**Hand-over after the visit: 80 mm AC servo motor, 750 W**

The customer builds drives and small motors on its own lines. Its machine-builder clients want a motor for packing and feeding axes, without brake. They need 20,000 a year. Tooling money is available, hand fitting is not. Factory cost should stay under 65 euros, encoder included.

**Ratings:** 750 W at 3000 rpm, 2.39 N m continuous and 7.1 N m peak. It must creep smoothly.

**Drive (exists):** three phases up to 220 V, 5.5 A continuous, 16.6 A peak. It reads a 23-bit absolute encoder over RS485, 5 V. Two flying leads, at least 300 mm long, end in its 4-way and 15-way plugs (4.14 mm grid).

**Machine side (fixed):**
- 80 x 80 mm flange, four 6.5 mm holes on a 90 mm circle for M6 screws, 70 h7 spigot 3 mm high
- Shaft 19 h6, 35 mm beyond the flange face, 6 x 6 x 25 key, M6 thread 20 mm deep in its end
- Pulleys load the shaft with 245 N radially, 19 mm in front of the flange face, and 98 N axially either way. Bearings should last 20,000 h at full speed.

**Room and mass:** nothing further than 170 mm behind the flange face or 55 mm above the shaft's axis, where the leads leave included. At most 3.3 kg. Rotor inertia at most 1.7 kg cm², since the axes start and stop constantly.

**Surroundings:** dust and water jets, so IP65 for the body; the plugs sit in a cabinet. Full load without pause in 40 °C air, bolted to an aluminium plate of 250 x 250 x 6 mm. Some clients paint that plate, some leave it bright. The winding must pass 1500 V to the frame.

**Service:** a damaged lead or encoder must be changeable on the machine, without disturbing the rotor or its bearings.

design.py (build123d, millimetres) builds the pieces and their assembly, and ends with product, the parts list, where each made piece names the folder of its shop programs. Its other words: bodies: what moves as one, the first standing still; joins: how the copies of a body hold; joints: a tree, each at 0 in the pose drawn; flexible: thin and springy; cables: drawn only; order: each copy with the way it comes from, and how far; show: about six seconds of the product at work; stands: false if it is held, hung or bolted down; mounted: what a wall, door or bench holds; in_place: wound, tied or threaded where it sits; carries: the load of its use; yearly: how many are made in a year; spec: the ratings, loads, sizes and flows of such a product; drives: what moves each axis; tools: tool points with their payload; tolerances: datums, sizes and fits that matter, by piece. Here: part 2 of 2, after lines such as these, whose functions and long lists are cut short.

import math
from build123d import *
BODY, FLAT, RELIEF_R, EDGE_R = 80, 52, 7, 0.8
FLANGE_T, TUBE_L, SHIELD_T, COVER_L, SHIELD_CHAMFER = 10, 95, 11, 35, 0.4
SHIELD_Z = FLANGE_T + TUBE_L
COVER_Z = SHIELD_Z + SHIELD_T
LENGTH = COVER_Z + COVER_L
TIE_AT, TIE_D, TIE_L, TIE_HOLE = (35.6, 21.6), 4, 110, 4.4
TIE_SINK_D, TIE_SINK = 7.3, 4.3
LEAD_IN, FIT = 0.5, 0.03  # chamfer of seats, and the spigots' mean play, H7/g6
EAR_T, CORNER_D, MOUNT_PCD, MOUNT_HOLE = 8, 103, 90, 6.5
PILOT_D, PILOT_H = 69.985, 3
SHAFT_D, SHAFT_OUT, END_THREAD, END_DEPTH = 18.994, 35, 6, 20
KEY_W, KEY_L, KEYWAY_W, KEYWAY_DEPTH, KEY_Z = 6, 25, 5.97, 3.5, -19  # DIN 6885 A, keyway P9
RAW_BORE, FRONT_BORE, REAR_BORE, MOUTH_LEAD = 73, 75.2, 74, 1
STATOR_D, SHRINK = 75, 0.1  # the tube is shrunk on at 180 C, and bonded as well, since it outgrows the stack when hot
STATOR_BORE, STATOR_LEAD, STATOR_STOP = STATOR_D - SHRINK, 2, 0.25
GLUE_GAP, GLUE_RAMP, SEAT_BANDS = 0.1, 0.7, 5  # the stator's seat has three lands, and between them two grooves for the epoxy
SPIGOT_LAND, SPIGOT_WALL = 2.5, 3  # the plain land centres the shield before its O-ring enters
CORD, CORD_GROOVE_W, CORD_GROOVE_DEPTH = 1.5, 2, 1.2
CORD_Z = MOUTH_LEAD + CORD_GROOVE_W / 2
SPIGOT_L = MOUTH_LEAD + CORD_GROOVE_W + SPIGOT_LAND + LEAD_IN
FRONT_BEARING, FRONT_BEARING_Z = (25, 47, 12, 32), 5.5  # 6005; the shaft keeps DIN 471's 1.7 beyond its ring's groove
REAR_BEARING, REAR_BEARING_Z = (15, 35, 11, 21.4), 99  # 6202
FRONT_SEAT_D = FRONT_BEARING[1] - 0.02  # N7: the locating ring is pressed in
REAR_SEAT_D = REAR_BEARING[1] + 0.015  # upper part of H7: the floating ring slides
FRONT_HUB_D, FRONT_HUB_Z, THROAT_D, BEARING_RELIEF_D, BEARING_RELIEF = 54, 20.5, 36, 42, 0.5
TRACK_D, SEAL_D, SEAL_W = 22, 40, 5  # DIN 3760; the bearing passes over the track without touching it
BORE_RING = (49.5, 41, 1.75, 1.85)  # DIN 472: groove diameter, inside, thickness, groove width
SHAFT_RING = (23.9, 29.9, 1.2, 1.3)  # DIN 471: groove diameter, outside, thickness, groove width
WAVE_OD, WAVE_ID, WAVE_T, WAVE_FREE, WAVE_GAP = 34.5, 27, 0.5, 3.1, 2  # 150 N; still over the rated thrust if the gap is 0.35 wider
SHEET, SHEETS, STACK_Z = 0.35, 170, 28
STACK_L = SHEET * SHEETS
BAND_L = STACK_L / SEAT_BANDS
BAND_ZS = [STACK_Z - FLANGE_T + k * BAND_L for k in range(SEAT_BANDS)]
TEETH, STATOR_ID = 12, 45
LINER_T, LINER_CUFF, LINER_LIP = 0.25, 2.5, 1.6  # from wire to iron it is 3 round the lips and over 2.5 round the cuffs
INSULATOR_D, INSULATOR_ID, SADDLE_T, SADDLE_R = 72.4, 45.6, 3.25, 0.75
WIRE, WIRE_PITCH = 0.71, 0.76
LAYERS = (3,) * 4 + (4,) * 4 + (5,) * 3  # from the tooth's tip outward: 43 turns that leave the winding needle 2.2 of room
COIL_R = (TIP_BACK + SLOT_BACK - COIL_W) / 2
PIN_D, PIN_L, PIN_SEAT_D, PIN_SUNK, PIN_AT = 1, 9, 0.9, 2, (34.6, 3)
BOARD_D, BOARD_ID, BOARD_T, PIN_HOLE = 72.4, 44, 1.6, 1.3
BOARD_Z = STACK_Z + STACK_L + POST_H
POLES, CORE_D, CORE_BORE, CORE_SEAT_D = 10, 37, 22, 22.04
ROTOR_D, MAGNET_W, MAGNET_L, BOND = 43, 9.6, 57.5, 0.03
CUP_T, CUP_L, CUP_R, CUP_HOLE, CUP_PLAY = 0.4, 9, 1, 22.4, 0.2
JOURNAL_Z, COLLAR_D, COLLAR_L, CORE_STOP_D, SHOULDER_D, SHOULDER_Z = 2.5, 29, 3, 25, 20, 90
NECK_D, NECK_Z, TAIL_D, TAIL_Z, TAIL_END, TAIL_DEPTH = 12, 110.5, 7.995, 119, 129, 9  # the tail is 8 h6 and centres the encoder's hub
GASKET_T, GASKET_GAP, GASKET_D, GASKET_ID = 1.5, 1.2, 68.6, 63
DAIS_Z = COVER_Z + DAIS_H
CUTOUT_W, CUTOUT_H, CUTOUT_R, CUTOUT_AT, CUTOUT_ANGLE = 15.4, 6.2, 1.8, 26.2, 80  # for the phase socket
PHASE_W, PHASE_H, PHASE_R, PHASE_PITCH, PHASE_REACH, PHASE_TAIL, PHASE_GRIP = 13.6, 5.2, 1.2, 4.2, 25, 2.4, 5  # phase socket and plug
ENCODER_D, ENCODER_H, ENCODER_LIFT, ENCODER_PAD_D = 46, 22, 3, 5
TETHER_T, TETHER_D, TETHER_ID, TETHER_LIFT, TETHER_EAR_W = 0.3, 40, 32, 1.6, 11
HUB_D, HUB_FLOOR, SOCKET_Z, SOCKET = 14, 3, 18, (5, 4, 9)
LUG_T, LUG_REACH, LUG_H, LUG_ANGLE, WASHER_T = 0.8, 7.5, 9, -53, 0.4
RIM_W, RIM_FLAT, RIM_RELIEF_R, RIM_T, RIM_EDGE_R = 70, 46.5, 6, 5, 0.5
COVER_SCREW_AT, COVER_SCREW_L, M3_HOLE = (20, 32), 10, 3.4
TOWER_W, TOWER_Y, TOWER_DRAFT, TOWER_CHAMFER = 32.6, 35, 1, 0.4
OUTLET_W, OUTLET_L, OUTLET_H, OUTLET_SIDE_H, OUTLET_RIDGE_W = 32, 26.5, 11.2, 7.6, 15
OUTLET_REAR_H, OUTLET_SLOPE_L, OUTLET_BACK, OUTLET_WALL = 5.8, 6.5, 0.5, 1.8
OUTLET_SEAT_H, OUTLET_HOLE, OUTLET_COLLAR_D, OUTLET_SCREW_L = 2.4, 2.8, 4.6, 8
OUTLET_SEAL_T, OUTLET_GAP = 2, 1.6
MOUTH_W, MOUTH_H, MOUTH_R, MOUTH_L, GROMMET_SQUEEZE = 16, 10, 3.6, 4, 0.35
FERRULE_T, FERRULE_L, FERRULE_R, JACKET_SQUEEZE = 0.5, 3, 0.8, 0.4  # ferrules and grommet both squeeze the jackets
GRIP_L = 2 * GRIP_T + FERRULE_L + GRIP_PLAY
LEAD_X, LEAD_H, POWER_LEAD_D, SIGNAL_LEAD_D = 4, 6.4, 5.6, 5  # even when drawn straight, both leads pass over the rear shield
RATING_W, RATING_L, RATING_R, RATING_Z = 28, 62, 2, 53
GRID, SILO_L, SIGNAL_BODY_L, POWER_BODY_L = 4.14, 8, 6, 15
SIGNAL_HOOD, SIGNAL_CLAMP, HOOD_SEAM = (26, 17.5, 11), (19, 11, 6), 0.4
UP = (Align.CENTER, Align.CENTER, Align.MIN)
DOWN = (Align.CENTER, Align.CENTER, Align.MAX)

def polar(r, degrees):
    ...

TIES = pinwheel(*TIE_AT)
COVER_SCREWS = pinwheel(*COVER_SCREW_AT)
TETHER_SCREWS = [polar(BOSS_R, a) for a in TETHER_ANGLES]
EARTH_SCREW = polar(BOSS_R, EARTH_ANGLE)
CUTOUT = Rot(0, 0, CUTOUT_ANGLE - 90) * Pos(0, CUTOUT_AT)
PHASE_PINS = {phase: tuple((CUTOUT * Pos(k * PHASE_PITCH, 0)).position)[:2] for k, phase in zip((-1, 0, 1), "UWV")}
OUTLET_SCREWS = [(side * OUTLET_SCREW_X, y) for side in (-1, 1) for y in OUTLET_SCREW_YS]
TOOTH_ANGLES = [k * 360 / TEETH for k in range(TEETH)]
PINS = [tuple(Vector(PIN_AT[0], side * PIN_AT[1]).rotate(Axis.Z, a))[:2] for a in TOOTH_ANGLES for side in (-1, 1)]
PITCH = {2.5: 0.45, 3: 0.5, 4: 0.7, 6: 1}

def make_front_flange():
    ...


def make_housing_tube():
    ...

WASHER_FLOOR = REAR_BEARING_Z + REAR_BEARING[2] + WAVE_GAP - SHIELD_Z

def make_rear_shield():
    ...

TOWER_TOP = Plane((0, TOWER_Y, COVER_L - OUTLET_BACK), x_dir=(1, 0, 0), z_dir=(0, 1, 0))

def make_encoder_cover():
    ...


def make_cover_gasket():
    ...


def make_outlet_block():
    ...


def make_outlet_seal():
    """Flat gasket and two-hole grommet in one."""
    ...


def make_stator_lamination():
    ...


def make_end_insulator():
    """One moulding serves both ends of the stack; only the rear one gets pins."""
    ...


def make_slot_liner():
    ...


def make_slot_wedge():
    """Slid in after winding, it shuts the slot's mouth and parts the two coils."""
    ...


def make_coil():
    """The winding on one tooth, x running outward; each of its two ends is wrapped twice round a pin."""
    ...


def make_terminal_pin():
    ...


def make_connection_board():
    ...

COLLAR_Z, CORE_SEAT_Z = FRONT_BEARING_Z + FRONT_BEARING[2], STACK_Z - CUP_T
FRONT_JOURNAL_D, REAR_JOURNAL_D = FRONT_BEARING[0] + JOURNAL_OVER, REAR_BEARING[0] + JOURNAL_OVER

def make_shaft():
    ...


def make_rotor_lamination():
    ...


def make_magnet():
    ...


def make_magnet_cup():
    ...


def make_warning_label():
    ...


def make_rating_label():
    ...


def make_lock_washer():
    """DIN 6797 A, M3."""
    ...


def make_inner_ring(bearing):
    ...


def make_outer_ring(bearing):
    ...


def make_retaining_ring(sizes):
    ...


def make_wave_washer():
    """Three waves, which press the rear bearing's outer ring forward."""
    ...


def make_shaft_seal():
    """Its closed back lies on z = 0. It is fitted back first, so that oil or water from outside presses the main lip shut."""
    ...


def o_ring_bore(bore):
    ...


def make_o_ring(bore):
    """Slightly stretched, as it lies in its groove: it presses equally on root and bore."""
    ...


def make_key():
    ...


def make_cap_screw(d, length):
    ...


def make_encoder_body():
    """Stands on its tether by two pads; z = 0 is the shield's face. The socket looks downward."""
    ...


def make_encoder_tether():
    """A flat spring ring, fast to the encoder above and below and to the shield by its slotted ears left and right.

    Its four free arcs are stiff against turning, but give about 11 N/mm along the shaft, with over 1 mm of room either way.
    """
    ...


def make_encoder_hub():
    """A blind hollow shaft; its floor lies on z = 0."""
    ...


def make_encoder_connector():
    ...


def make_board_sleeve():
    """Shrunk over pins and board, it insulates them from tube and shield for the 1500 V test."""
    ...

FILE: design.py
def phase_nose(play=0):
    """One corner is cut off as the key."""
    with BuildSketch() as nose:
        Rectangle(PHASE_W - 1.8 + play, PHASE_H - 1.8 + play)
        chamfer(nose.vertices().sort_by_distance((PHASE_W, PHASE_H, 0))[0], 1)
    return nose.sketch


def make_phase_socket():
    """Stands on the connection board at z = 0, and reaches through the rear shield's cut-out."""
    side = PHASE_W / 2
    with BuildPart() as part:
        with BuildSketch():
            RectangleRounded(PHASE_W, PHASE_H, PHASE_R)
        extrude(amount=PHASE_REACH)
        chamfer(part.faces().sort_by(Axis.Z)[-1].edges(), 0.3)
        with GridLocations(PHASE_PITCH, 0, len(PHASE_PINS), 1):
            Cylinder(PIN_D / 2, PHASE_TAIL, align=DOWN)
        with BuildSketch(Plane.XZ):  # lugs for the plug's latches
            Polygon((side, PHASE_REACH - 2), (side + 0.5, PHASE_REACH - 2), (side, PHASE_REACH - 0.6), align=None)
            mirror(about=Plane.YZ)
        extrude(amount=1.1, both=True)
        with BuildSketch(Plane.XY.offset(PHASE_REACH)):
            add(phase_nose(0.2))
        extrude(amount=-PHASE_GRIP - 0.2, mode=Mode.SUBTRACT)
    return part.part


def make_phase_plug():
    """Its shoulder bears on z = 0."""
    side = PHASE_W / 2
    with BuildPart() as part:
        with BuildSketch():
            RectangleRounded(PHASE_W, PHASE_H, PHASE_R)
        extrude(amount=PHASE_GRIP)
        extrude(phase_nose(), -PHASE_GRIP)
        with BuildSketch(Plane.XZ):  # latches
            Polygon((side, 4.8), (side, 3.6), (side + 0.6, 3.6), (side + 0.6, -2.2), (side + 0.05, -2.2), (side + 0.6, -3.6), (side + 1.3, -3.6), (side + 1.3, 4.8), align=None)
            mirror(about=Plane.YZ)
        extrude(amount=1.1, both=True)
    return part.part


def make_ferrule(lead_d):
    with BuildPart() as part:
        with BuildSketch():
            RectangleRounded(lead_d + 2 * FERRULE_T, lead_d + 2 * FERRULE_T, FERRULE_R)
            Circle((lead_d - JACKET_SQUEEZE) / 2, mode=Mode.SUBTRACT)
        extrude(amount=FERRULE_L)
    return part.part


def make_earth_lug():
    """A ring lug with its barrel bent upright."""
    with BuildPart() as part:
        with BuildSketch():
            Circle(3.2)
            Rectangle(LUG_REACH, 3.4, align=(Align.MIN, Align.CENTER))
            Circle(1.6, mode=Mode.SUBTRACT)
        extrude(amount=LUG_T)
        with Locations((LUG_REACH, 0, 0)):
            Cylinder(1.7, LUG_H, align=UP)
        with Locations((LUG_REACH, 0, LUG_H)):
            Hole(0.95, 5)
    return part.part


def make_plug(columns, rows, body_l):
    """The mating face lies on z = 0 and looks along +z; the lead enters from -z."""
    w, h = columns * GRID + 1.2, rows * GRID + 1.2
    with BuildPart() as part:
        with BuildSketch():
            with GridLocations(GRID, GRID, columns, rows):
                RectangleRounded(GRID - 0.5, GRID - 0.5, 0.5)
                RectangleRounded(GRID - 1.5, GRID - 1.5, 0.6, mode=Mode.SUBTRACT)
        extrude(amount=-SILO_L)
        with Locations((0, 0, -SILO_L)):
            Box(w, h, body_l, align=DOWN)
        with BuildSketch(Plane.YZ):  # latch
            Polygon((h / 2, -SILO_L - 3), (h / 2, -SILO_L), (h / 2 + 1, -SILO_L), (h / 2 + 1, -4), (h / 2 + 0.4, -4), (h / 2 + 1.4, -2), (h / 2 + 2.2, -2),
                    (h / 2 + 2.2, -SILO_L - 7), (h / 2 + 1.2, -SILO_L - 7), (h / 2 + 1.2, -SILO_L - 3), align=None)
        extrude(amount=1.6, both=True)
    return part.part


def make_signal_plug():
    """With its hood of two shells, which two screws clamp on the lead."""
    front = -SILO_L - SIGNAL_BODY_L
    back = front - SIGNAL_HOOD[2]
    with BuildPart() as part:
        for z, (w, h, length) in ((front, SIGNAL_HOOD), (back, SIGNAL_CLAMP)):
            with BuildSketch(Plane.XY.offset(z)):
                RectangleRounded(w, h, 1)
                with GridLocations(w, 0, 2, 1):
                    Rectangle(2 * HOOD_SEAM, HOOD_SEAM, mode=Mode.SUBTRACT)
            extrude(amount=-length)
        add(make_plug(5, 3, SIGNAL_BODY_L))
        with BuildSketch(Plane.XY.offset(front)):  # the body's collar
            RectangleRounded(SIGNAL_HOOD[0] - 2.4, SIGNAL_HOOD[1] - 2.4, 0.5)
        extrude(amount=2)
        with Locations(Plane((0, SIGNAL_CLAMP[1] / 2, back - SIGNAL_CLAMP[2] / 2), x_dir=(1, 0, 0), z_dir=(0, 1, 0))), GridLocations(SIGNAL_CLAMP[0] - 7, 0, 2, 1):
            Cylinder(2, 1.4, align=UP)
            with Locations((0, 0, 1.4)), PolarLocations(0, 2, angular_range=180):
                Box(2.4, 0.6, 1, align=DOWN, mode=Mode.SUBTRACT)
    return part.part


def make_power_plug():
    return make_plug(2, 2, POWER_BODY_L)


# Places. The motor lies on its side, with the mounting face at y = 0 and the shaft along +y.
MOTOR = Location((0, 0, BODY / 2), (90, 0, 0))
OUTLET = MOTOR * Pos(0, OUTLET_GAP, COVER_Z) * TOWER_TOP.location
LEAD_Y, PHASE_Z = TOWER_Y + OUTLET_GAP + LEAD_H, BOARD_Z + BOARD_T
GROMMET_Z = LENGTH - OUTLET_BACK - OUTLET_L
FERRULE_Z, JACKET_Z = GROMMET_Z + MOUTH_L + (GRIP_L - FERRULE_L) / 2, GROMMET_Z + MOUTH_L + GRIP_L
SIGNAL_PLUG = Pos(-18, -108, 94.5) * Rot(0, 0, 14) * Rot(84, 0, 0) * Rot(0, 0, 24)
POWER_PLUG = Pos(1.5, -73.5, 104.5) * Rot(0, 0, -20) * Rot(0, 73, 0) * Rot(0, 0, 180)


def at(z, x=0, y=0, turn=0, flip=False):
    return MOTOR * Pos(x, y, z) * Rot(0, 0, turn) * Rot(180 * flip, 0, 0)


if __name__ == "__main__":
    stator_sheet, rotor_sheet, insulator, liner, coil = make_stator_lamination(), make_rotor_lamination(), make_end_insulator(), make_slot_liner(), make_coil()
    wedge, pin, magnet, cup = make_slot_wedge(), make_terminal_pin(), make_magnet(), make_magnet_cup()
    tie_screw, cover_screw, short_screw = make_cap_screw(TIE_D, TIE_L), make_cap_screw(3, COVER_SCREW_L), make_cap_screw(3, 6)
    outlet_screw = make_cap_screw(2.5, OUTLET_SCREW_L)
    assembly = Compound(children=[
        at(0) * make_front_flange(),  # Front flange-1
        at(FLANGE_T) * make_housing_tube(),  # Housing tube-1
        at(SHIELD_Z) * make_rear_shield(),  # Rear shield-1
        at(COVER_Z) * make_encoder_cover(),  # Encoder cover-1
        at(COVER_Z - GASKET_GAP) * make_cover_gasket(),  # Cover gasket-1
        OUTLET * make_outlet_block(),  # Outlet block-1
        OUTLET * make_outlet_seal(),  # Outlet seal-1
        *[at(STACK_Z + k * SHEET) * stator_sheet for k in range(SHEETS)],  # Stator lamination
        at(STACK_Z, flip=True) * insulator,  # End insulator-1
        at(STACK_Z + STACK_L) * insulator,  # End insulator-2
        *[at(STACK_Z - LINER_CUFF, turn=a) * liner for a in TOOTH_ANGLES],  # Slot liner
        *[at(STACK_Z - LINER_CUFF, turn=a) * wedge for a in TOOTH_ANGLES],  # Slot wedge
        *[at(STACK_Z + STACK_L / 2, *polar(COIL_R, a), turn=a) * coil for a in TOOTH_ANGLES],  # Coil
        *[at(STACK_Z + STACK_L + SADDLE_T - PIN_SUNK, x, y) * pin for x, y in PINS],  # Terminal pin
        at(BOARD_Z) * make_connection_board(),  # Connection board-1
        at(STACK_Z + STACK_L) * make_board_sleeve(),  # Board sleeve-1
        at(0) * make_shaft(),  # Shaft-1
        *[at(STACK_Z + k * SHEET) * rotor_sheet for k in range(SHEETS)],  # Rotor lamination
        *[at(STACK_Z + (STACK_L - MAGNET_L) / 2, turn=k * 360 / POLES) * magnet for k in range(POLES)],  # Magnet
        at(STACK_Z - CUP_T) * cup,  # Magnet cup-1
        at(STACK_Z + STACK_L + CUP_T, flip=True) * cup,  # Magnet cup-2
        at(KEY_Z, 0, SHAFT_D / 2 - KEYWAY_DEPTH) * Rot(-90, 0, 90) * make_key(),  # Key-1
        at(FRONT_BEARING_Z) * make_inner_ring(FRONT_BEARING),  # Front bearing inner-1
        at(FRONT_BEARING_Z) * make_outer_ring(FRONT_BEARING),  # Front bearing outer-1
        at(REAR_BEARING_Z) * make_inner_ring(REAR_BEARING),  # Rear bearing inner-1
        at(REAR_BEARING_Z) * make_outer_ring(REAR_BEARING),  # Rear bearing outer-1
        at(COLLAR_Z) * make_retaining_ring(BORE_RING),  # Bore ring-1
        at(FRONT_BEARING_Z - SHAFT_RING[2]) * make_retaining_ring(SHAFT_RING),  # Shaft ring-1
        at(SHIELD_Z + WASHER_FLOOR, flip=True) * make_wave_washer(),  # Wave washer-1
        at(SEAL_W - PILOT_H, flip=True) * make_shaft_seal(),  # Shaft seal-1
        at(FLANGE_T + CORD_Z) * make_o_ring(FRONT_BORE),  # Front O-ring-1
        at(SHIELD_Z - CORD_Z) * make_o_ring(REAR_BORE),  # Rear O-ring-1
        at(DAIS_Z) * make_encoder_body(),  # Encoder body-1
        at(DAIS_Z) * make_encoder_tether(),  # Encoder tether-1
        at(TAIL_END) * make_encoder_hub(),  # Encoder hub-1
        at(DAIS_Z + SOCKET_Z, 0, SOCKET[1] - ENCODER_D / 2, turn=180) * make_encoder_connector(),  # Encoder connector-1
        at(TAIL_END + HUB_FLOOR) * cover_screw,  # Hub screw-1
        *[at(DAIS_Z + TETHER_T, x, y) * short_screw for x, y in TETHER_SCREWS],  # Tether screw
        at(PHASE_Z) * CUTOUT * make_phase_socket(),  # Phase socket-1
        at(PHASE_Z + PHASE_REACH) * CUTOUT * make_phase_plug(),  # Phase plug-1
        at(FERRULE_Z, LEAD_X, LEAD_Y) * make_ferrule(POWER_LEAD_D),  # Power ferrule-1
        at(FERRULE_Z, -LEAD_X, LEAD_Y) * make_ferrule(SIGNAL_LEAD_D),  # Signal ferrule-1
        at(DAIS_Z, *EARTH_SCREW, turn=LUG_ANGLE) * make_earth_lug(),  # Earth lug-1
        at(DAIS_Z + LUG_T, *EARTH_SCREW) * make_lock_washer(),  # Earth washer-1
        at(DAIS_Z + LUG_T + WASHER_T, *EARTH_SCREW) * short_screw,  # Earth screw-1
        *[at(COVER_Z - TIE_SINK, x, y) * tie_screw for x, y in TIES],  # Tie screw
        *[at(COVER_Z + RIM_T, x, y) * cover_screw for x, y in COVER_SCREWS],  # Cover screw
        *[OUTLET * Pos(x, y, OUTLET_SEAT_H) * outlet_screw for x, y in OUTLET_SCREWS],  # Outlet screw
        at(LENGTH) * make_warning_label(),  # Warning label-1
        at(RATING_Z, 0, BODY / 2) * Rot(-90, 0, 0) * make_rating_label(),  # Rating label-1
        SIGNAL_PLUG * make_signal_plug(),  # Signal plug-1
        POWER_PLUG * make_power_plug(),  # Power plug-1
    ])


def copies(name, count):
    return [f"{name}-{k + 1}" for k in range(count)]


def world(x, y, z):
    return [x, -z, BODY / 2 + y]


def step(names, way, travel):
    return {"put": [names] if isinstance(names, str) else names, "from": way, "travel": travel}


def stacked(sheets):
    return [{"put": sheets[:1]}, *[step(sheet, REAR, 5) for sheet in sheets[1:]]]


def cable(d, finish, points):
    """points: place and heading in the motor's frame."""
    return {"d": d, "finish": finish, "through": [["frame", [round(v, 2) for v in world(*p)], [round(v, 3) for v in (h[0], -h[2], h[1])]] for p, h in points]}


def lead(x, d, way, plug, plug_l):
    """A jacketed lead from inside the outlet block, through its loops, into the back of its plug."""
    end, heading = (plug * Pos(0, 0, -plug_l)).position, Plane(plug).z_dir
    run = Edge.make_spline([Vector(world(x, LEAD_Y, GROMMET_Z)), *map(Vector, way), end], tangents=[Vector(FRONT), heading], scale=False)
    count = round(run.length / 7)
    through = [(world(x, LEAD_Y, JACKET_Z), FRONT), *[(run @ (k / count), run % (k / count)) for k in range(count + 1)]]
    return {"d": d, "finish": "black rubber", "through": [["frame", [round(v, 2) for v in p], [round(v, 3) for v in h]] for p, h in through]}


def in_lane(r, degrees, z, way, climb=0):
    """A point of a wire that runs round the axis, anticlockwise if way is 1."""
    return (*polar(r, degrees), z), tuple(Vector(*polar(way, degrees + 90), climb).normalized())


def down_the_hatch(x, y, bend):
    """Out of the jacket's end, and round a quarter circle into the hatch."""
    return [((x, y, JACKET_Z), BACK), ((x, y - bend, JACKET_Z + bend), DOWNWARD), ((x, TOWER_Y - 2, JACKET_Z + bend), DOWNWARD)]


def power_core(column, row, loop_end, end):
    """One of the lead's two by two cores: clockwise round the encoder to loop_end, back in a lane further forward, and into its terminal at end."""
    r, bend = CUTOUT_AT + column * CORE_OFFSET, CORE_BEND + (row + 1) * CORE_OFFSET
    out_z, back_z = LOOP_Z + bend, LOOP_Z - bend
    dive = math.degrees(math.atan2(end[1], end[0]) - (back_z - end[2]) / r)
    climb = (out_z - JACKET_Z - bend) / (r * math.radians(LOOP_START - PHASE_LOOP_END))
    return [*down_the_hatch(LEAD_X + column * CORE_OFFSET, LEAD_Y + row * CORE_OFFSET, bend), in_lane(r, LOOP_START, JACKET_Z + bend + 1, -1, climb),
            *[in_lane(r, a, out_z, -1) for a in dict.fromkeys((PHASE_LOOP_END, loop_end))], ((*polar(r, loop_end - math.degrees(bend / r)), LOOP_Z), AHEAD),
            in_lane(r, loop_end, back_z, 1), in_lane(r, (loop_end + dive) / 2, back_z, 1), in_lane(r, dive, back_z, 1), (end, AHEAD)]


def phase_wire(phase, finish, column, row):
    return cable(CORE_WIRE, finish, power_core(column, row, PHASE_LOOP_END, (*PHASE_PINS[phase], PHASE_Z + PHASE_REACH + PHASE_GRIP)))


def earth_wire():
    """Its loop is the longest, so that it would be the last to come taut."""
    barrel = [a + b for a, b in zip(EARTH_SCREW, polar(LUG_REACH, LUG_ANGLE))]
    return cable(CORE_WIRE, "#9db82a rubber", [*power_core(1, 1, EARTH_LOOP_END, (*barrel, DAIS_Z + LUG_H)), ((*barrel, DAIS_Z + LUG_H - 4), AHEAD)])


def encoder_pair(k, finish):
    """Half round the encoder on the side away from the phases."""
    bend, plug_z = PAIR_BEND + (k + 1) * PAIR_WIRE, DAIS_Z + SOCKET_Z + 2 * k * PAIR_WIRE
    dive = 270 - math.degrees(PAIR_BEND / (PAIR_LANE_R - PAIR_BEND))
    return cable(PAIR_WIRE, finish, [*down_the_hatch(-LEAD_X, LEAD_Y + k * PAIR_WIRE, bend), in_lane(PAIR_LANE_R - 2, 180 - LOOP_START, JACKET_Z + bend, 1),
                                     *[in_lane(PAIR_LANE_R, a, plug_z, 1) for a in (180, 220, dive)], ((0, -ENCODER_D / 2 - 1, plug_z), UPWARD)])


def female(d, a, b):
    return {"male": False, "d": d, "pitch": PITCH[d], "from": list(a), "to": list(b)}


def sized(d, z, size):
    """A diameter on the piece's axis: its ISO band, or how far it may lie under and over the size as drawn."""
    return {"at": [0, 0, z], "d": d, "size": size}


def placed(r, z, within):
    """A face square to the piece's axis."""
    return {"at": [r, 0, z], "place": within}


FRONT, REAR, TOP, BOTTOM = [0, 1, 0], [0, -1, 0], [0, 0, 1], [0, 0, -1]
AHEAD, BACK, UPWARD, DOWNWARD = (0, 0, -1), (0, 0, 1), (0, 1, 0), (0, -1, 0)
CORE_WIRE, CORE_OFFSET, CORE_BEND, PAIR_WIRE, PAIR_BEND = 1.6, 0.9, 5, 1.3, 4.2
# Service loops between encoder and cover: the cover comes off by 50 with its leads on, and every plug can be reached
LOOP_Z, LOOP_START, PHASE_LOOP_END, EARTH_LOOP_END, PAIR_LANE_R = 138.9, 58, 10, -40, 28.5
# The leads as they are bundled for shipping
SIGNAL_WAY = [(-4.5, -105, 85), (-7, -81, 86.5), (-11.5, -69, 85.5), (-18, -58.5, 86), (-31.5, -45, 89), (-45, -38, 90.5), (-56, -38, 85.5), (-63, -43.5, 78),
              (-65, -53, 71.5), (-55, -78, 74.5), (-47.5, -81, 81), (-38.5, -78.5, 86.5), (-29.5, -66, 98.5), (-25, -56, 103.5), (-17, -42, 107),
              (-13, -23.5, 107.5), (-17, -14, 103.5), (-26.5, -10, 97), (-38, -18, 87.5), (-39, -38.5, 84), (-31, -60, 87.5)]
POWER_WAY = [(2.5, -107.5, 85.5), (0, -90, 89.5), (-5.5, -64.5, 91), (-14, -51.5, 90.5), (-24, -43.5, 86.5), (-36, -39, 79), (-48, -33.5, 69),
             (-60.5, -16.5, 59.5), (-59, 4, 62.5), (-52, 13, 74), (-48.5, 11.5, 87.5), (-48, 1.5, 98.5), (-38, -15.5, 108), (-27, -29, 112),
             (-20, -49.5, 111.5), (-22, -63, 105), (-31, -72.5, 101), (-39.5, -75.5, 93.5), (-45.5, -73, 82.5), (-51.5, -66, 72.5), (-66, -32, 60.5),
             (-63.5, -18.5, 66.5), (-53, -12.5, 77.5), (-39.5, -27, 95), (-28.5, -58.5, 94.5)]
STATOR_SHEETS, ROTOR_SHEETS = copies("Stator lamination", SHEETS), copies("Rotor lamination", SHEETS)
COILS, LINERS, WEDGES = copies("Coil", TEETH), copies("Slot liner", TEETH), copies("Slot wedge", TEETH)
TERMINALS, MAGNETS = copies("Terminal pin", 2 * TEETH), copies("Magnet", POLES)
ENCODER = "hollow-shaft absolute encoder 46 mm with spring tether, bore 8 H6, 23 bit, RS485, 5 V 0.15 A, rated to 120 C"
MIDDLE = SHEETS // 2
SPIGOT_BAND, JOURNAL_BAND = [0, 0.02], [-0.004, 0.004]  # under and over the sizes as drawn: the spigots keep 0.01 of play, the journals are k5
SEAT_R, LAND_Z, FACE_BAND = BODY / 2 - 1, SPIGOT_L - LEAD_IN - SPIGOT_LAND / 2, 0.05

product = {
    "name": "AC servo motor, 80 mm flange, 750 W",
    "yearly": 20000,
    "pieces": {
        "Front flange": {"folder": "front_flange", "material": "aluminium A380", "finish": "aluminium",
                         "threads": [female(TIE_D, (x, y, FLANGE_T), (x, y, 0)) for x, y in TIES]},
        "Housing tube": {"folder": "housing_tube", "material": "aluminium 6063-T6", "finish": "black anodised"},
        "Rear shield": {"folder": "rear_shield", "material": "aluminium A380", "finish": "black paint"},
        "Encoder cover": {"folder": "encoder_cover", "material": "aluminium A380", "finish": "black paint"},
        "Cover gasket": {"folder": "cover_gasket", "material": "rubber FKM", "finish": "black rubber"},
        "Outlet block": {"folder": "outlet_block", "material": "PA6-GF30 V0", "finish": "black plastic"},
        "Outlet seal": {"folder": "outlet_seal", "material": "rubber FKM", "finish": "black rubber"},
        "Stator lamination": {"folder": "stator_lamination", "material": "electrical steel M270-35A", "finish": "grey steel"},
        "End insulator": {"folder": "end_insulator", "material": "PBT-GF30 V0", "finish": "#e8e2d0 plastic"},
        # Liners and wedges are class F DMD: polyester film between two impregnated polyester fleeces, taken as one material
        "Slot liner": {"folder": "slot_liner", "material": "PET", "finish": "white plastic"},
        "Slot wedge": {"folder": "slot_wedge", "material": "PET", "finish": "white plastic"},
        "Connection board": {"folder": "connection_board", "material": "FR4", "finish": "green plastic"},
        "Shaft": {"folder": "shaft", "material": "alloy steel 42CrMo4", "finish": "steel"},
        "Rotor lamination": {"folder": "rotor_lamination", "material": "electrical steel M270-35A", "finish": "grey steel"},
        "Magnet cup": {"folder": "magnet_cup", "material": "stainless steel 304", "finish": "stainless steel"},
        "Warning label": {"folder": "warning_label", "material": "PET", "finish": "white plastic"},
        "Rating label": {"folder": "rating_label", "material": "PET", "finish": "#b4b6b8 plastic"},
        # The wire is bought on the reel and wound on the teeth by a needle winder.
        "Coil": {"bought": f"enamelled copper wire {WIRE} mm, class F, {sum(LAYERS)} turns, 3 A", "material": "copper", "finish": "copper", "grams": 23.3},
        "Terminal pin": {"bought": f"knurled terminal pin {PIN_D} x {PIN_L}, tinned brass", "material": "brass C260", "finish": "tin", "grams": 0.06},
        "Board sleeve": {"bought": "heat-shrink polyester sleeving 80 x 0.25, class F, cut to 15", "material": "PET", "finish": "white plastic", "grams": 1.1},
        "Magnet": {"bought": "arc magnet NdFeB N42SH 9.6 x 3 x 57.5, nickel-plated", "material": "neodymium", "finish": "nickel", "grams": 12.4},
        "Key": {"bought": "parallel key DIN 6885 A 6 x 6 x 25", "material": "steel C45", "finish": "steel", "grams": 6.7},
        # Both bearings are sealed and greased for life; the front one, tight on both rings, has C3 clearance.
        "Front bearing inner": {"bought": "BEARING 6005", "grams": 26},
        "Front bearing outer": {"bought": "BEARING 6005", "grams": 54},
        "Rear bearing inner": {"bought": "BEARING 6202", "grams": 14},
        "Rear bearing outer": {"bought": "BEARING 6202", "grams": 31},
        "Bore ring": {"bought": "retaining ring DIN 472 47 x 1.75", "material": "spring steel", "finish": "blackened steel", "grams": 7.5, "flexible": True},
        "Shaft ring": {"bought": "retaining ring DIN 471 25 x 1.2", "material": "spring steel", "finish": "blackened steel", "grams": 1.9, "flexible": True},
        "Wave washer": {"bought": f"wave washer {WAVE_ID} x {WAVE_OD} x {WAVE_T}, {WAVE_FREE} high, 150 N at {WAVE_GAP}", "material": "spring steel", "finish": "blackened steel", "grams": 1.4, "flexible": True},
        "Shaft seal": {"bought": f"radial shaft seal DIN 3760 AS {TRACK_D} x {SEAL_D} x {SEAL_W} FKM", "material": "rubber FKM", "finish": "black rubber", "grams": 7},
        "Front O-ring": {"bought": f"ORING {o_ring_bore(FRONT_BORE):g}x{CORD}", "material": "rubber FKM"},
        "Rear O-ring": {"bought": f"ORING {o_ring_bore(REAR_BORE):g}x{CORD}", "material": "rubber FKM"},
        "Encoder body": {"bought": ENCODER, "material": "PBT-GF30", "finish": "dark grey plastic", "grams": 60},
        "Encoder tether": {"bought": ENCODER, "material": "stainless spring steel 301", "finish": "stainless steel", "grams": 1.6, "flexible": True},
        "Encoder hub": {"bought": ENCODER, "material": "stainless steel 303", "finish": "stainless steel", "grams": 11},
        "Encoder connector": {"bought": "keyed crimp plug, 7-way, 1.25 pitch, 1 A, rated to 130 C", "material": "PA6-GF30 V0", "finish": "white plastic", "grams": 0.3},
        "Phase socket": {"bought": "keyed elevated board socket, 3-way, 4.2 pitch, 25 high, 600 V 13 A, rated to 130 C, tinned solder pins", "material": "PA6-GF30 V0", "finish": "white plastic", "grams": 3},
        "Phase plug": {"bought": "keyed latching plug, 3-way, 4.2 pitch, 600 V 13 A, rated to 130 C, with contacts", "material": "PA6-GF30 V0", "finish": "white plastic", "grams": 1.2},
        "Power ferrule": {"bought": "crimp ferrule 5.6 x 3, crimped square to 6.6", "material": "copper", "finish": "tin", "grams": 0.4},
        "Signal ferrule": {"bought": "crimp ferrule 5 x 3, crimped square to 6", "material": "copper", "finish": "tin", "grams": 0.3},
        "Earth lug": {"bought": "ring terminal M3, angled 90 degrees, 0.75 mm2, earth", "material": "copper", "finish": "tin", "grams": 0.8},
        "Earth washer": {"bought": "toothed lock washer DIN 6797 A 3.2", "material": "spring steel", "finish": "zinc steel", "grams": 0.05},
        "Earth screw": {"bought": "ISO4762 M3x6"},
        # The screws from here on carry a locking patch, DIN 267-28, and can be undone.
        "Tether screw": {"bought": "ISO4762 M3x6"},
        "Hub screw": {"bought": f"ISO4762 M3x{COVER_SCREW_L}"},
        "Cover screw": {"bought": f"ISO4762 M3x{COVER_SCREW_L}", "finish": "zinc steel"},
        "Tie screw": {"bought": f"motor tie screw M{TIE_D} x {TIE_L}, socket head, 8.8, zinc-plated", "material": "bolt steel 23MnB4", "finish": "zinc steel", "grams": 11.8,
                      "threads": [{"male": True, "d": TIE_D, "pitch": PITCH[TIE_D], "from": [0, 0, 20 - TIE_L], "to": [0, 0, -TIE_L]}]},
        "Outlet screw": {"bought": f"ISO4762 M2.5x{OUTLET_SCREW_L}", "finish": "blackened steel"},
        "Signal plug": {"bought": "plug 15-way, 4.14 grid, AMP 172171 type, with contacts and hood", "material": "PA6 V0", "finish": "black plastic", "grams": 10},
        "Power plug": {"bought": "plug 4-way, 4.14 grid, AMP 172167 type, 600 V 9.5 A, with contacts", "material": "PA6 V0", "finish": "black plastic", "grams": 3},
    },
    "bodies": {"frame": ["Housing tube-1"],
               "rotor": ["Shaft-1", "Key-1", *ROTOR_SHEETS, *MAGNETS, "Magnet cup-1", "Magnet cup-2", "Front bearing inner-1", "Rear bearing inner-1",
                         "Shaft ring-1", "Encoder hub-1", "Hub screw-1"]},
    "joins": [
        *[[a, b, "glue"] for sheets in (STATOR_SHEETS, ROTOR_SHEETS) for a, b in zip(sheets, sheets[1:])],  # the sheets' bonding varnish
        # Shrunk in on the lands; in the grooves, one-part epoxy of class F, cured at 130 C
        *[[sheet, "Housing tube-1", "glue" if k * SEAT_BANDS // SHEETS % 2 else "press"] for k, sheet in enumerate(STATOR_SHEETS)],
        *[[sheet, "Shaft-1", "press"] for sheet in ROTOR_SHEETS],
        # One coat of adhesive beds each magnet on every sheet and bonds the cups; only the joins through the cups are listed
        *[[cup, magnet, "glue"] for cup in copies("Magnet cup", 2) for magnet in MAGNETS],
        ["Magnet cup-1", ROTOR_SHEETS[0], "glue"], ["Magnet cup-2", ROTOR_SHEETS[-1], "glue"],
        *[[coil, insulator, "glue"] for coil in COILS for insulator in copies("End insulator", 2)],  # impregnating varnish
        *[[liner, STATOR_SHEETS[MIDDLE], "glue"] for liner in LINERS],  # the varnish holds each liner to every sheet; one is listed
        *[[wedge, liner, "glue"] for wedge, liner in zip(WEDGES, LINERS)],  # impregnating varnish
        ["Board sleeve-1", "End insulator-2", "glue"],  # shrunk on, then varnished with the winding
        *[[pin, "End insulator-2", "press"] for pin in TERMINALS],
        *[[pin, COILS[k // 2], "solder"] for k, pin in enumerate(TERMINALS)],
        *[[pin, "Connection board-1", "solder"] for pin in TERMINALS],
        ["Key-1", "Shaft-1", "press"], ["Front bearing inner-1", "Shaft-1", "press"], ["Rear bearing inner-1", "Shaft-1", "press"],
        ["Front bearing outer-1", "Front flange-1", "press"], ["Shaft seal-1", "Front flange-1", "press"],
        ["Phase socket-1", "Connection board-1", "solder"], ["Phase plug-1", "Phase socket-1", "snap"],
        ["Encoder connector-1", "Encoder body-1", "press"],  # a plug with a friction lock
        ["Hub screw-1", "Shaft-1", "glue"],  # thread-locking adhesive as well, since the shaft runs both ways
        ["Warning label-1", "Encoder cover-1", "glue"], ["Rating label-1", "Housing tube-1", "glue"],
    ],
    # The fits, and the four lengths that set the wave washer's gap
    "tolerances": {
        "Front flange": {"datums": [[SEAT_R, 0, FLANGE_T], [(FRONT_BORE - FIT) / 2, 0, FLANGE_T + LAND_Z]], "features": [
            sized(PILOT_D, -PILOT_H / 2, "js7"), sized(FRONT_BORE - FIT, FLANGE_T + LAND_Z, SPIGOT_BAND), sized(FRONT_SEAT_D, FLANGE_T, "JS7"),
            placed(BEARING_RELIEF_D / 2 + 1, FRONT_BEARING_Z, FACE_BAND)]},
        "Housing tube": {"datums": [[SEAT_R, 0, 0], [FRONT_BORE / 2, 0, LAND_Z]], "features": [
            sized(FRONT_BORE, LAND_Z, "H7"), *[sized(STATOR_BORE, z + BAND_L / 2, "JS7") for z in BAND_ZS[::2]], sized(REAR_BORE, TUBE_L - LAND_Z, "H7"),
            placed(SEAT_R, TUBE_L, 2 * FACE_BAND)]},
        "Rear shield": {"datums": [[SEAT_R, 0, 0], [(REAR_BORE - FIT) / 2, 0, -LAND_Z]], "features": [
            sized(REAR_BORE - FIT, -LAND_Z, SPIGOT_BAND), sized(REAR_SEAT_D, 0, [-0.002, 0.01]), placed(WAVE_ID / 2, WASHER_FLOOR, FACE_BAND)]},
        "Stator lamination": {"features": [sized(STATOR_D, SHEET / 2, [-0.07, 0.02])]},
        "Shaft": {"datums": [[COLLAR_D / 2 - 1, 0, COLLAR_Z], [FRONT_JOURNAL_D / 2, 0, FLANGE_T]], "features": [
            sized(SHAFT_D, KEY_Z, [-0.007, 0.006]), sized(FRONT_JOURNAL_D, FLANGE_T, JOURNAL_BAND), sized(REAR_JOURNAL_D, SHIELD_Z, JOURNAL_BAND),
            sized(TAIL_D, (TAIL_Z + TAIL_END) / 2, [-0.004, 0.005]), placed(SHOULDER_D / 2 - 1, REAR_BEARING_Z, FACE_BAND)]},
    },
    "joints": [{"name": "shaft", "type": "hinge", "on": "frame", "moves": "rotor", "at": world(0, 0, 0), "axis": FRONT}],
    "drives": [{"joint": "shaft", "by": [STATOR_SHEETS[MIDDLE], "Magnet-1"], "rated": 2.39, "peak": 7.1, "speed": 18000, "brake": False}],
    "tools": [{"on": "Shaft-1", "at": world(0, 0, KEY_Z), "payload_kg": 25}],

    # Rails, all from the separate drive, which is fused on its mains side, trips on overcurrent and overload, and is cut by the machine's stop circuit:
    #   U, V, W: up to 220 V, 3.3 A rated and 10 A peak; power plug, 4 x 0.75 mm2 lead, phase plug, socket on the connection board,
    #   four coils in series a phase, star point on the board.
    #   PE: power plug, fourth core, ring lug on bare metal of the rear shield.
    #   5 V 0.15 A, RS485 and the 3.6 V multi-turn cell: signal plug, shielded lead of three twisted pairs, keyed plug on the encoder.
    # The cores of both leads are insulated for 125 C. There is no brake, fan or other sensor.
    "cables": [
        lead(LEAD_X, POWER_LEAD_D, POWER_WAY, POWER_PLUG, SILO_L + POWER_BODY_L),
        lead(-LEAD_X, SIGNAL_LEAD_D, SIGNAL_WAY, SIGNAL_PLUG, SILO_L + SIGNAL_BODY_L + SIGNAL_HOOD[2] + SIGNAL_CLAMP[2]),
        phase_wire("U", "black rubber", -1, -1), phase_wire("V", "blue rubber", -1, 1), phase_wire("W", "brown rubber", 1, -1), earth_wire(),
        encoder_pair(-1, "red rubber"), encoder_pair(0, "blue rubber"), encoder_pair(1, "yellow rubber"),
    ],
    "order": [
        {"group": "board", "steps": [{"put": ["Connection board-1"]}, step("Phase socket-1", REAR, 10)]},
        {"group": "stator", "steps": [
            *stacked(STATOR_SHEETS), step("End insulator-1", FRONT, 10), step("End insulator-2", REAR, 10), step(LINERS, REAR, 75), step(TERMINALS, REAR, 10),
            {"put": COILS, "in_place": "wound"}, step(WEDGES, REAR, 75), step("@board", REAR, 10), step("Board sleeve-1", REAR, 40)]},
        {"group": "core", "steps": stacked(ROTOR_SHEETS)},
        {"group": "rotor", "steps": [
            {"put": ["Shaft-1"]}, step("Magnet cup-1", REAR, 105), step("@core", REAR, 105), step(MAGNETS, REAR, 105), step("Magnet cup-2", REAR, 55),
            step(["Rear bearing inner-1", "Rear bearing outer-1"], REAR, 35)]},
        {"group": "front end", "steps": [
            {"put": ["Front flange-1"]}, step(["Front bearing inner-1", "Front bearing outer-1"], REAR, 25), step("Bore ring-1", REAR, 10),
            step("Front O-ring-1", REAR, 15), step("@rotor", REAR, 65), step("Shaft ring-1", FRONT, 45)]},
        {"group": "rear end", "steps": [{"put": ["Rear shield-1"]}, step("Rear O-ring-1", FRONT, 10), step("Wave washer-1", FRONT, 20)]},
        # The leads come with seal, ferrules and plugs on; their inner plugs and the earth lug go in through the hatch.
        {"group": "cover", "steps": [
            {"put": ["Encoder cover-1"]}, step("Outlet seal-1", TOP, 10), step(["Power ferrule-1", "Signal ferrule-1"], TOP, 10), step("Outlet block-1", TOP, 15),
            step(copies("Outlet screw", 4), TOP, 20)]},
        # The stator, its rim coated with epoxy, drops into the heated tube from a mandrel, which clocks its slots to the tie screws' ports and stays in for the cure.
        {"put": ["Housing tube-1"]}, step("@stator", FRONT, 120), step("@front end", FRONT, 125), step("@rear end", REAR, 40),
        step(copies("Tie screw", 4), REAR, 120),
        step(["Encoder body-1", "Encoder tether-1", "Encoder hub-1"], REAR, 20), step("Hub screw-1", REAR, 25), step(copies("Tether screw", 2), REAR, 35),
        step("Cover gasket-1", REAR, 35),
        # The cover waits in a nest above the encoder, within reach of its service loops; for the encoder's plug it is brought in line behind.
        step("Earth lug-1", REAR, 30), step("Earth washer-1", REAR, 30), step("Earth screw-1", REAR, 35), step("Phase plug-1", REAR, 30), step("Encoder connector-1", BOTTOM, 10),
        step("@cover", REAR, 35), step(copies("Cover screw", 4), REAR, 45),
        step("Shaft seal-1", FRONT, 40), step("Key-1", TOP, 40), step("Warning label-1", REAR, 5), step("Rating label-1", TOP, 5),
        step("Signal plug-1", REAR, 60), step("Power plug-1", TOP, 30),
    ],
    "show": [{"move": {"shaft": 90}, "seconds": 0.8}, {"move": {"shaft": -180}, "seconds": 1.2}, {"move": {"shaft": 1080}, "seconds": 3, "steady": True},
             {"move": {"shaft": 720}, "seconds": 1}],
    # The rated shaft loads of this 80 mm frame: 245 N radial and 98 N axial
    "carries": [{"on": ["Shaft-1"], "newtons": 245}],
    "stands": False, "mounted": ["Front flange-1"],
    "spec": {"size": [None, LENGTH + SHAFT_OUT, None], "grams": 2900, "volts": 220, "watts": 750, "ip": 65,  # of the body; the two plugs are open
             "mates": [["Front flange-1", f"PCD {MOUNT_PCD}"], ["Shaft-1", f"M{END_THREAD}"]],
             "loads": [{"joint": "shaft", "newton_metres": 7.1}, {"on": "Shaft-1", "newtons": 98, "way": REAR, "at": world(0, 0, -SHAFT_OUT)}]},
}
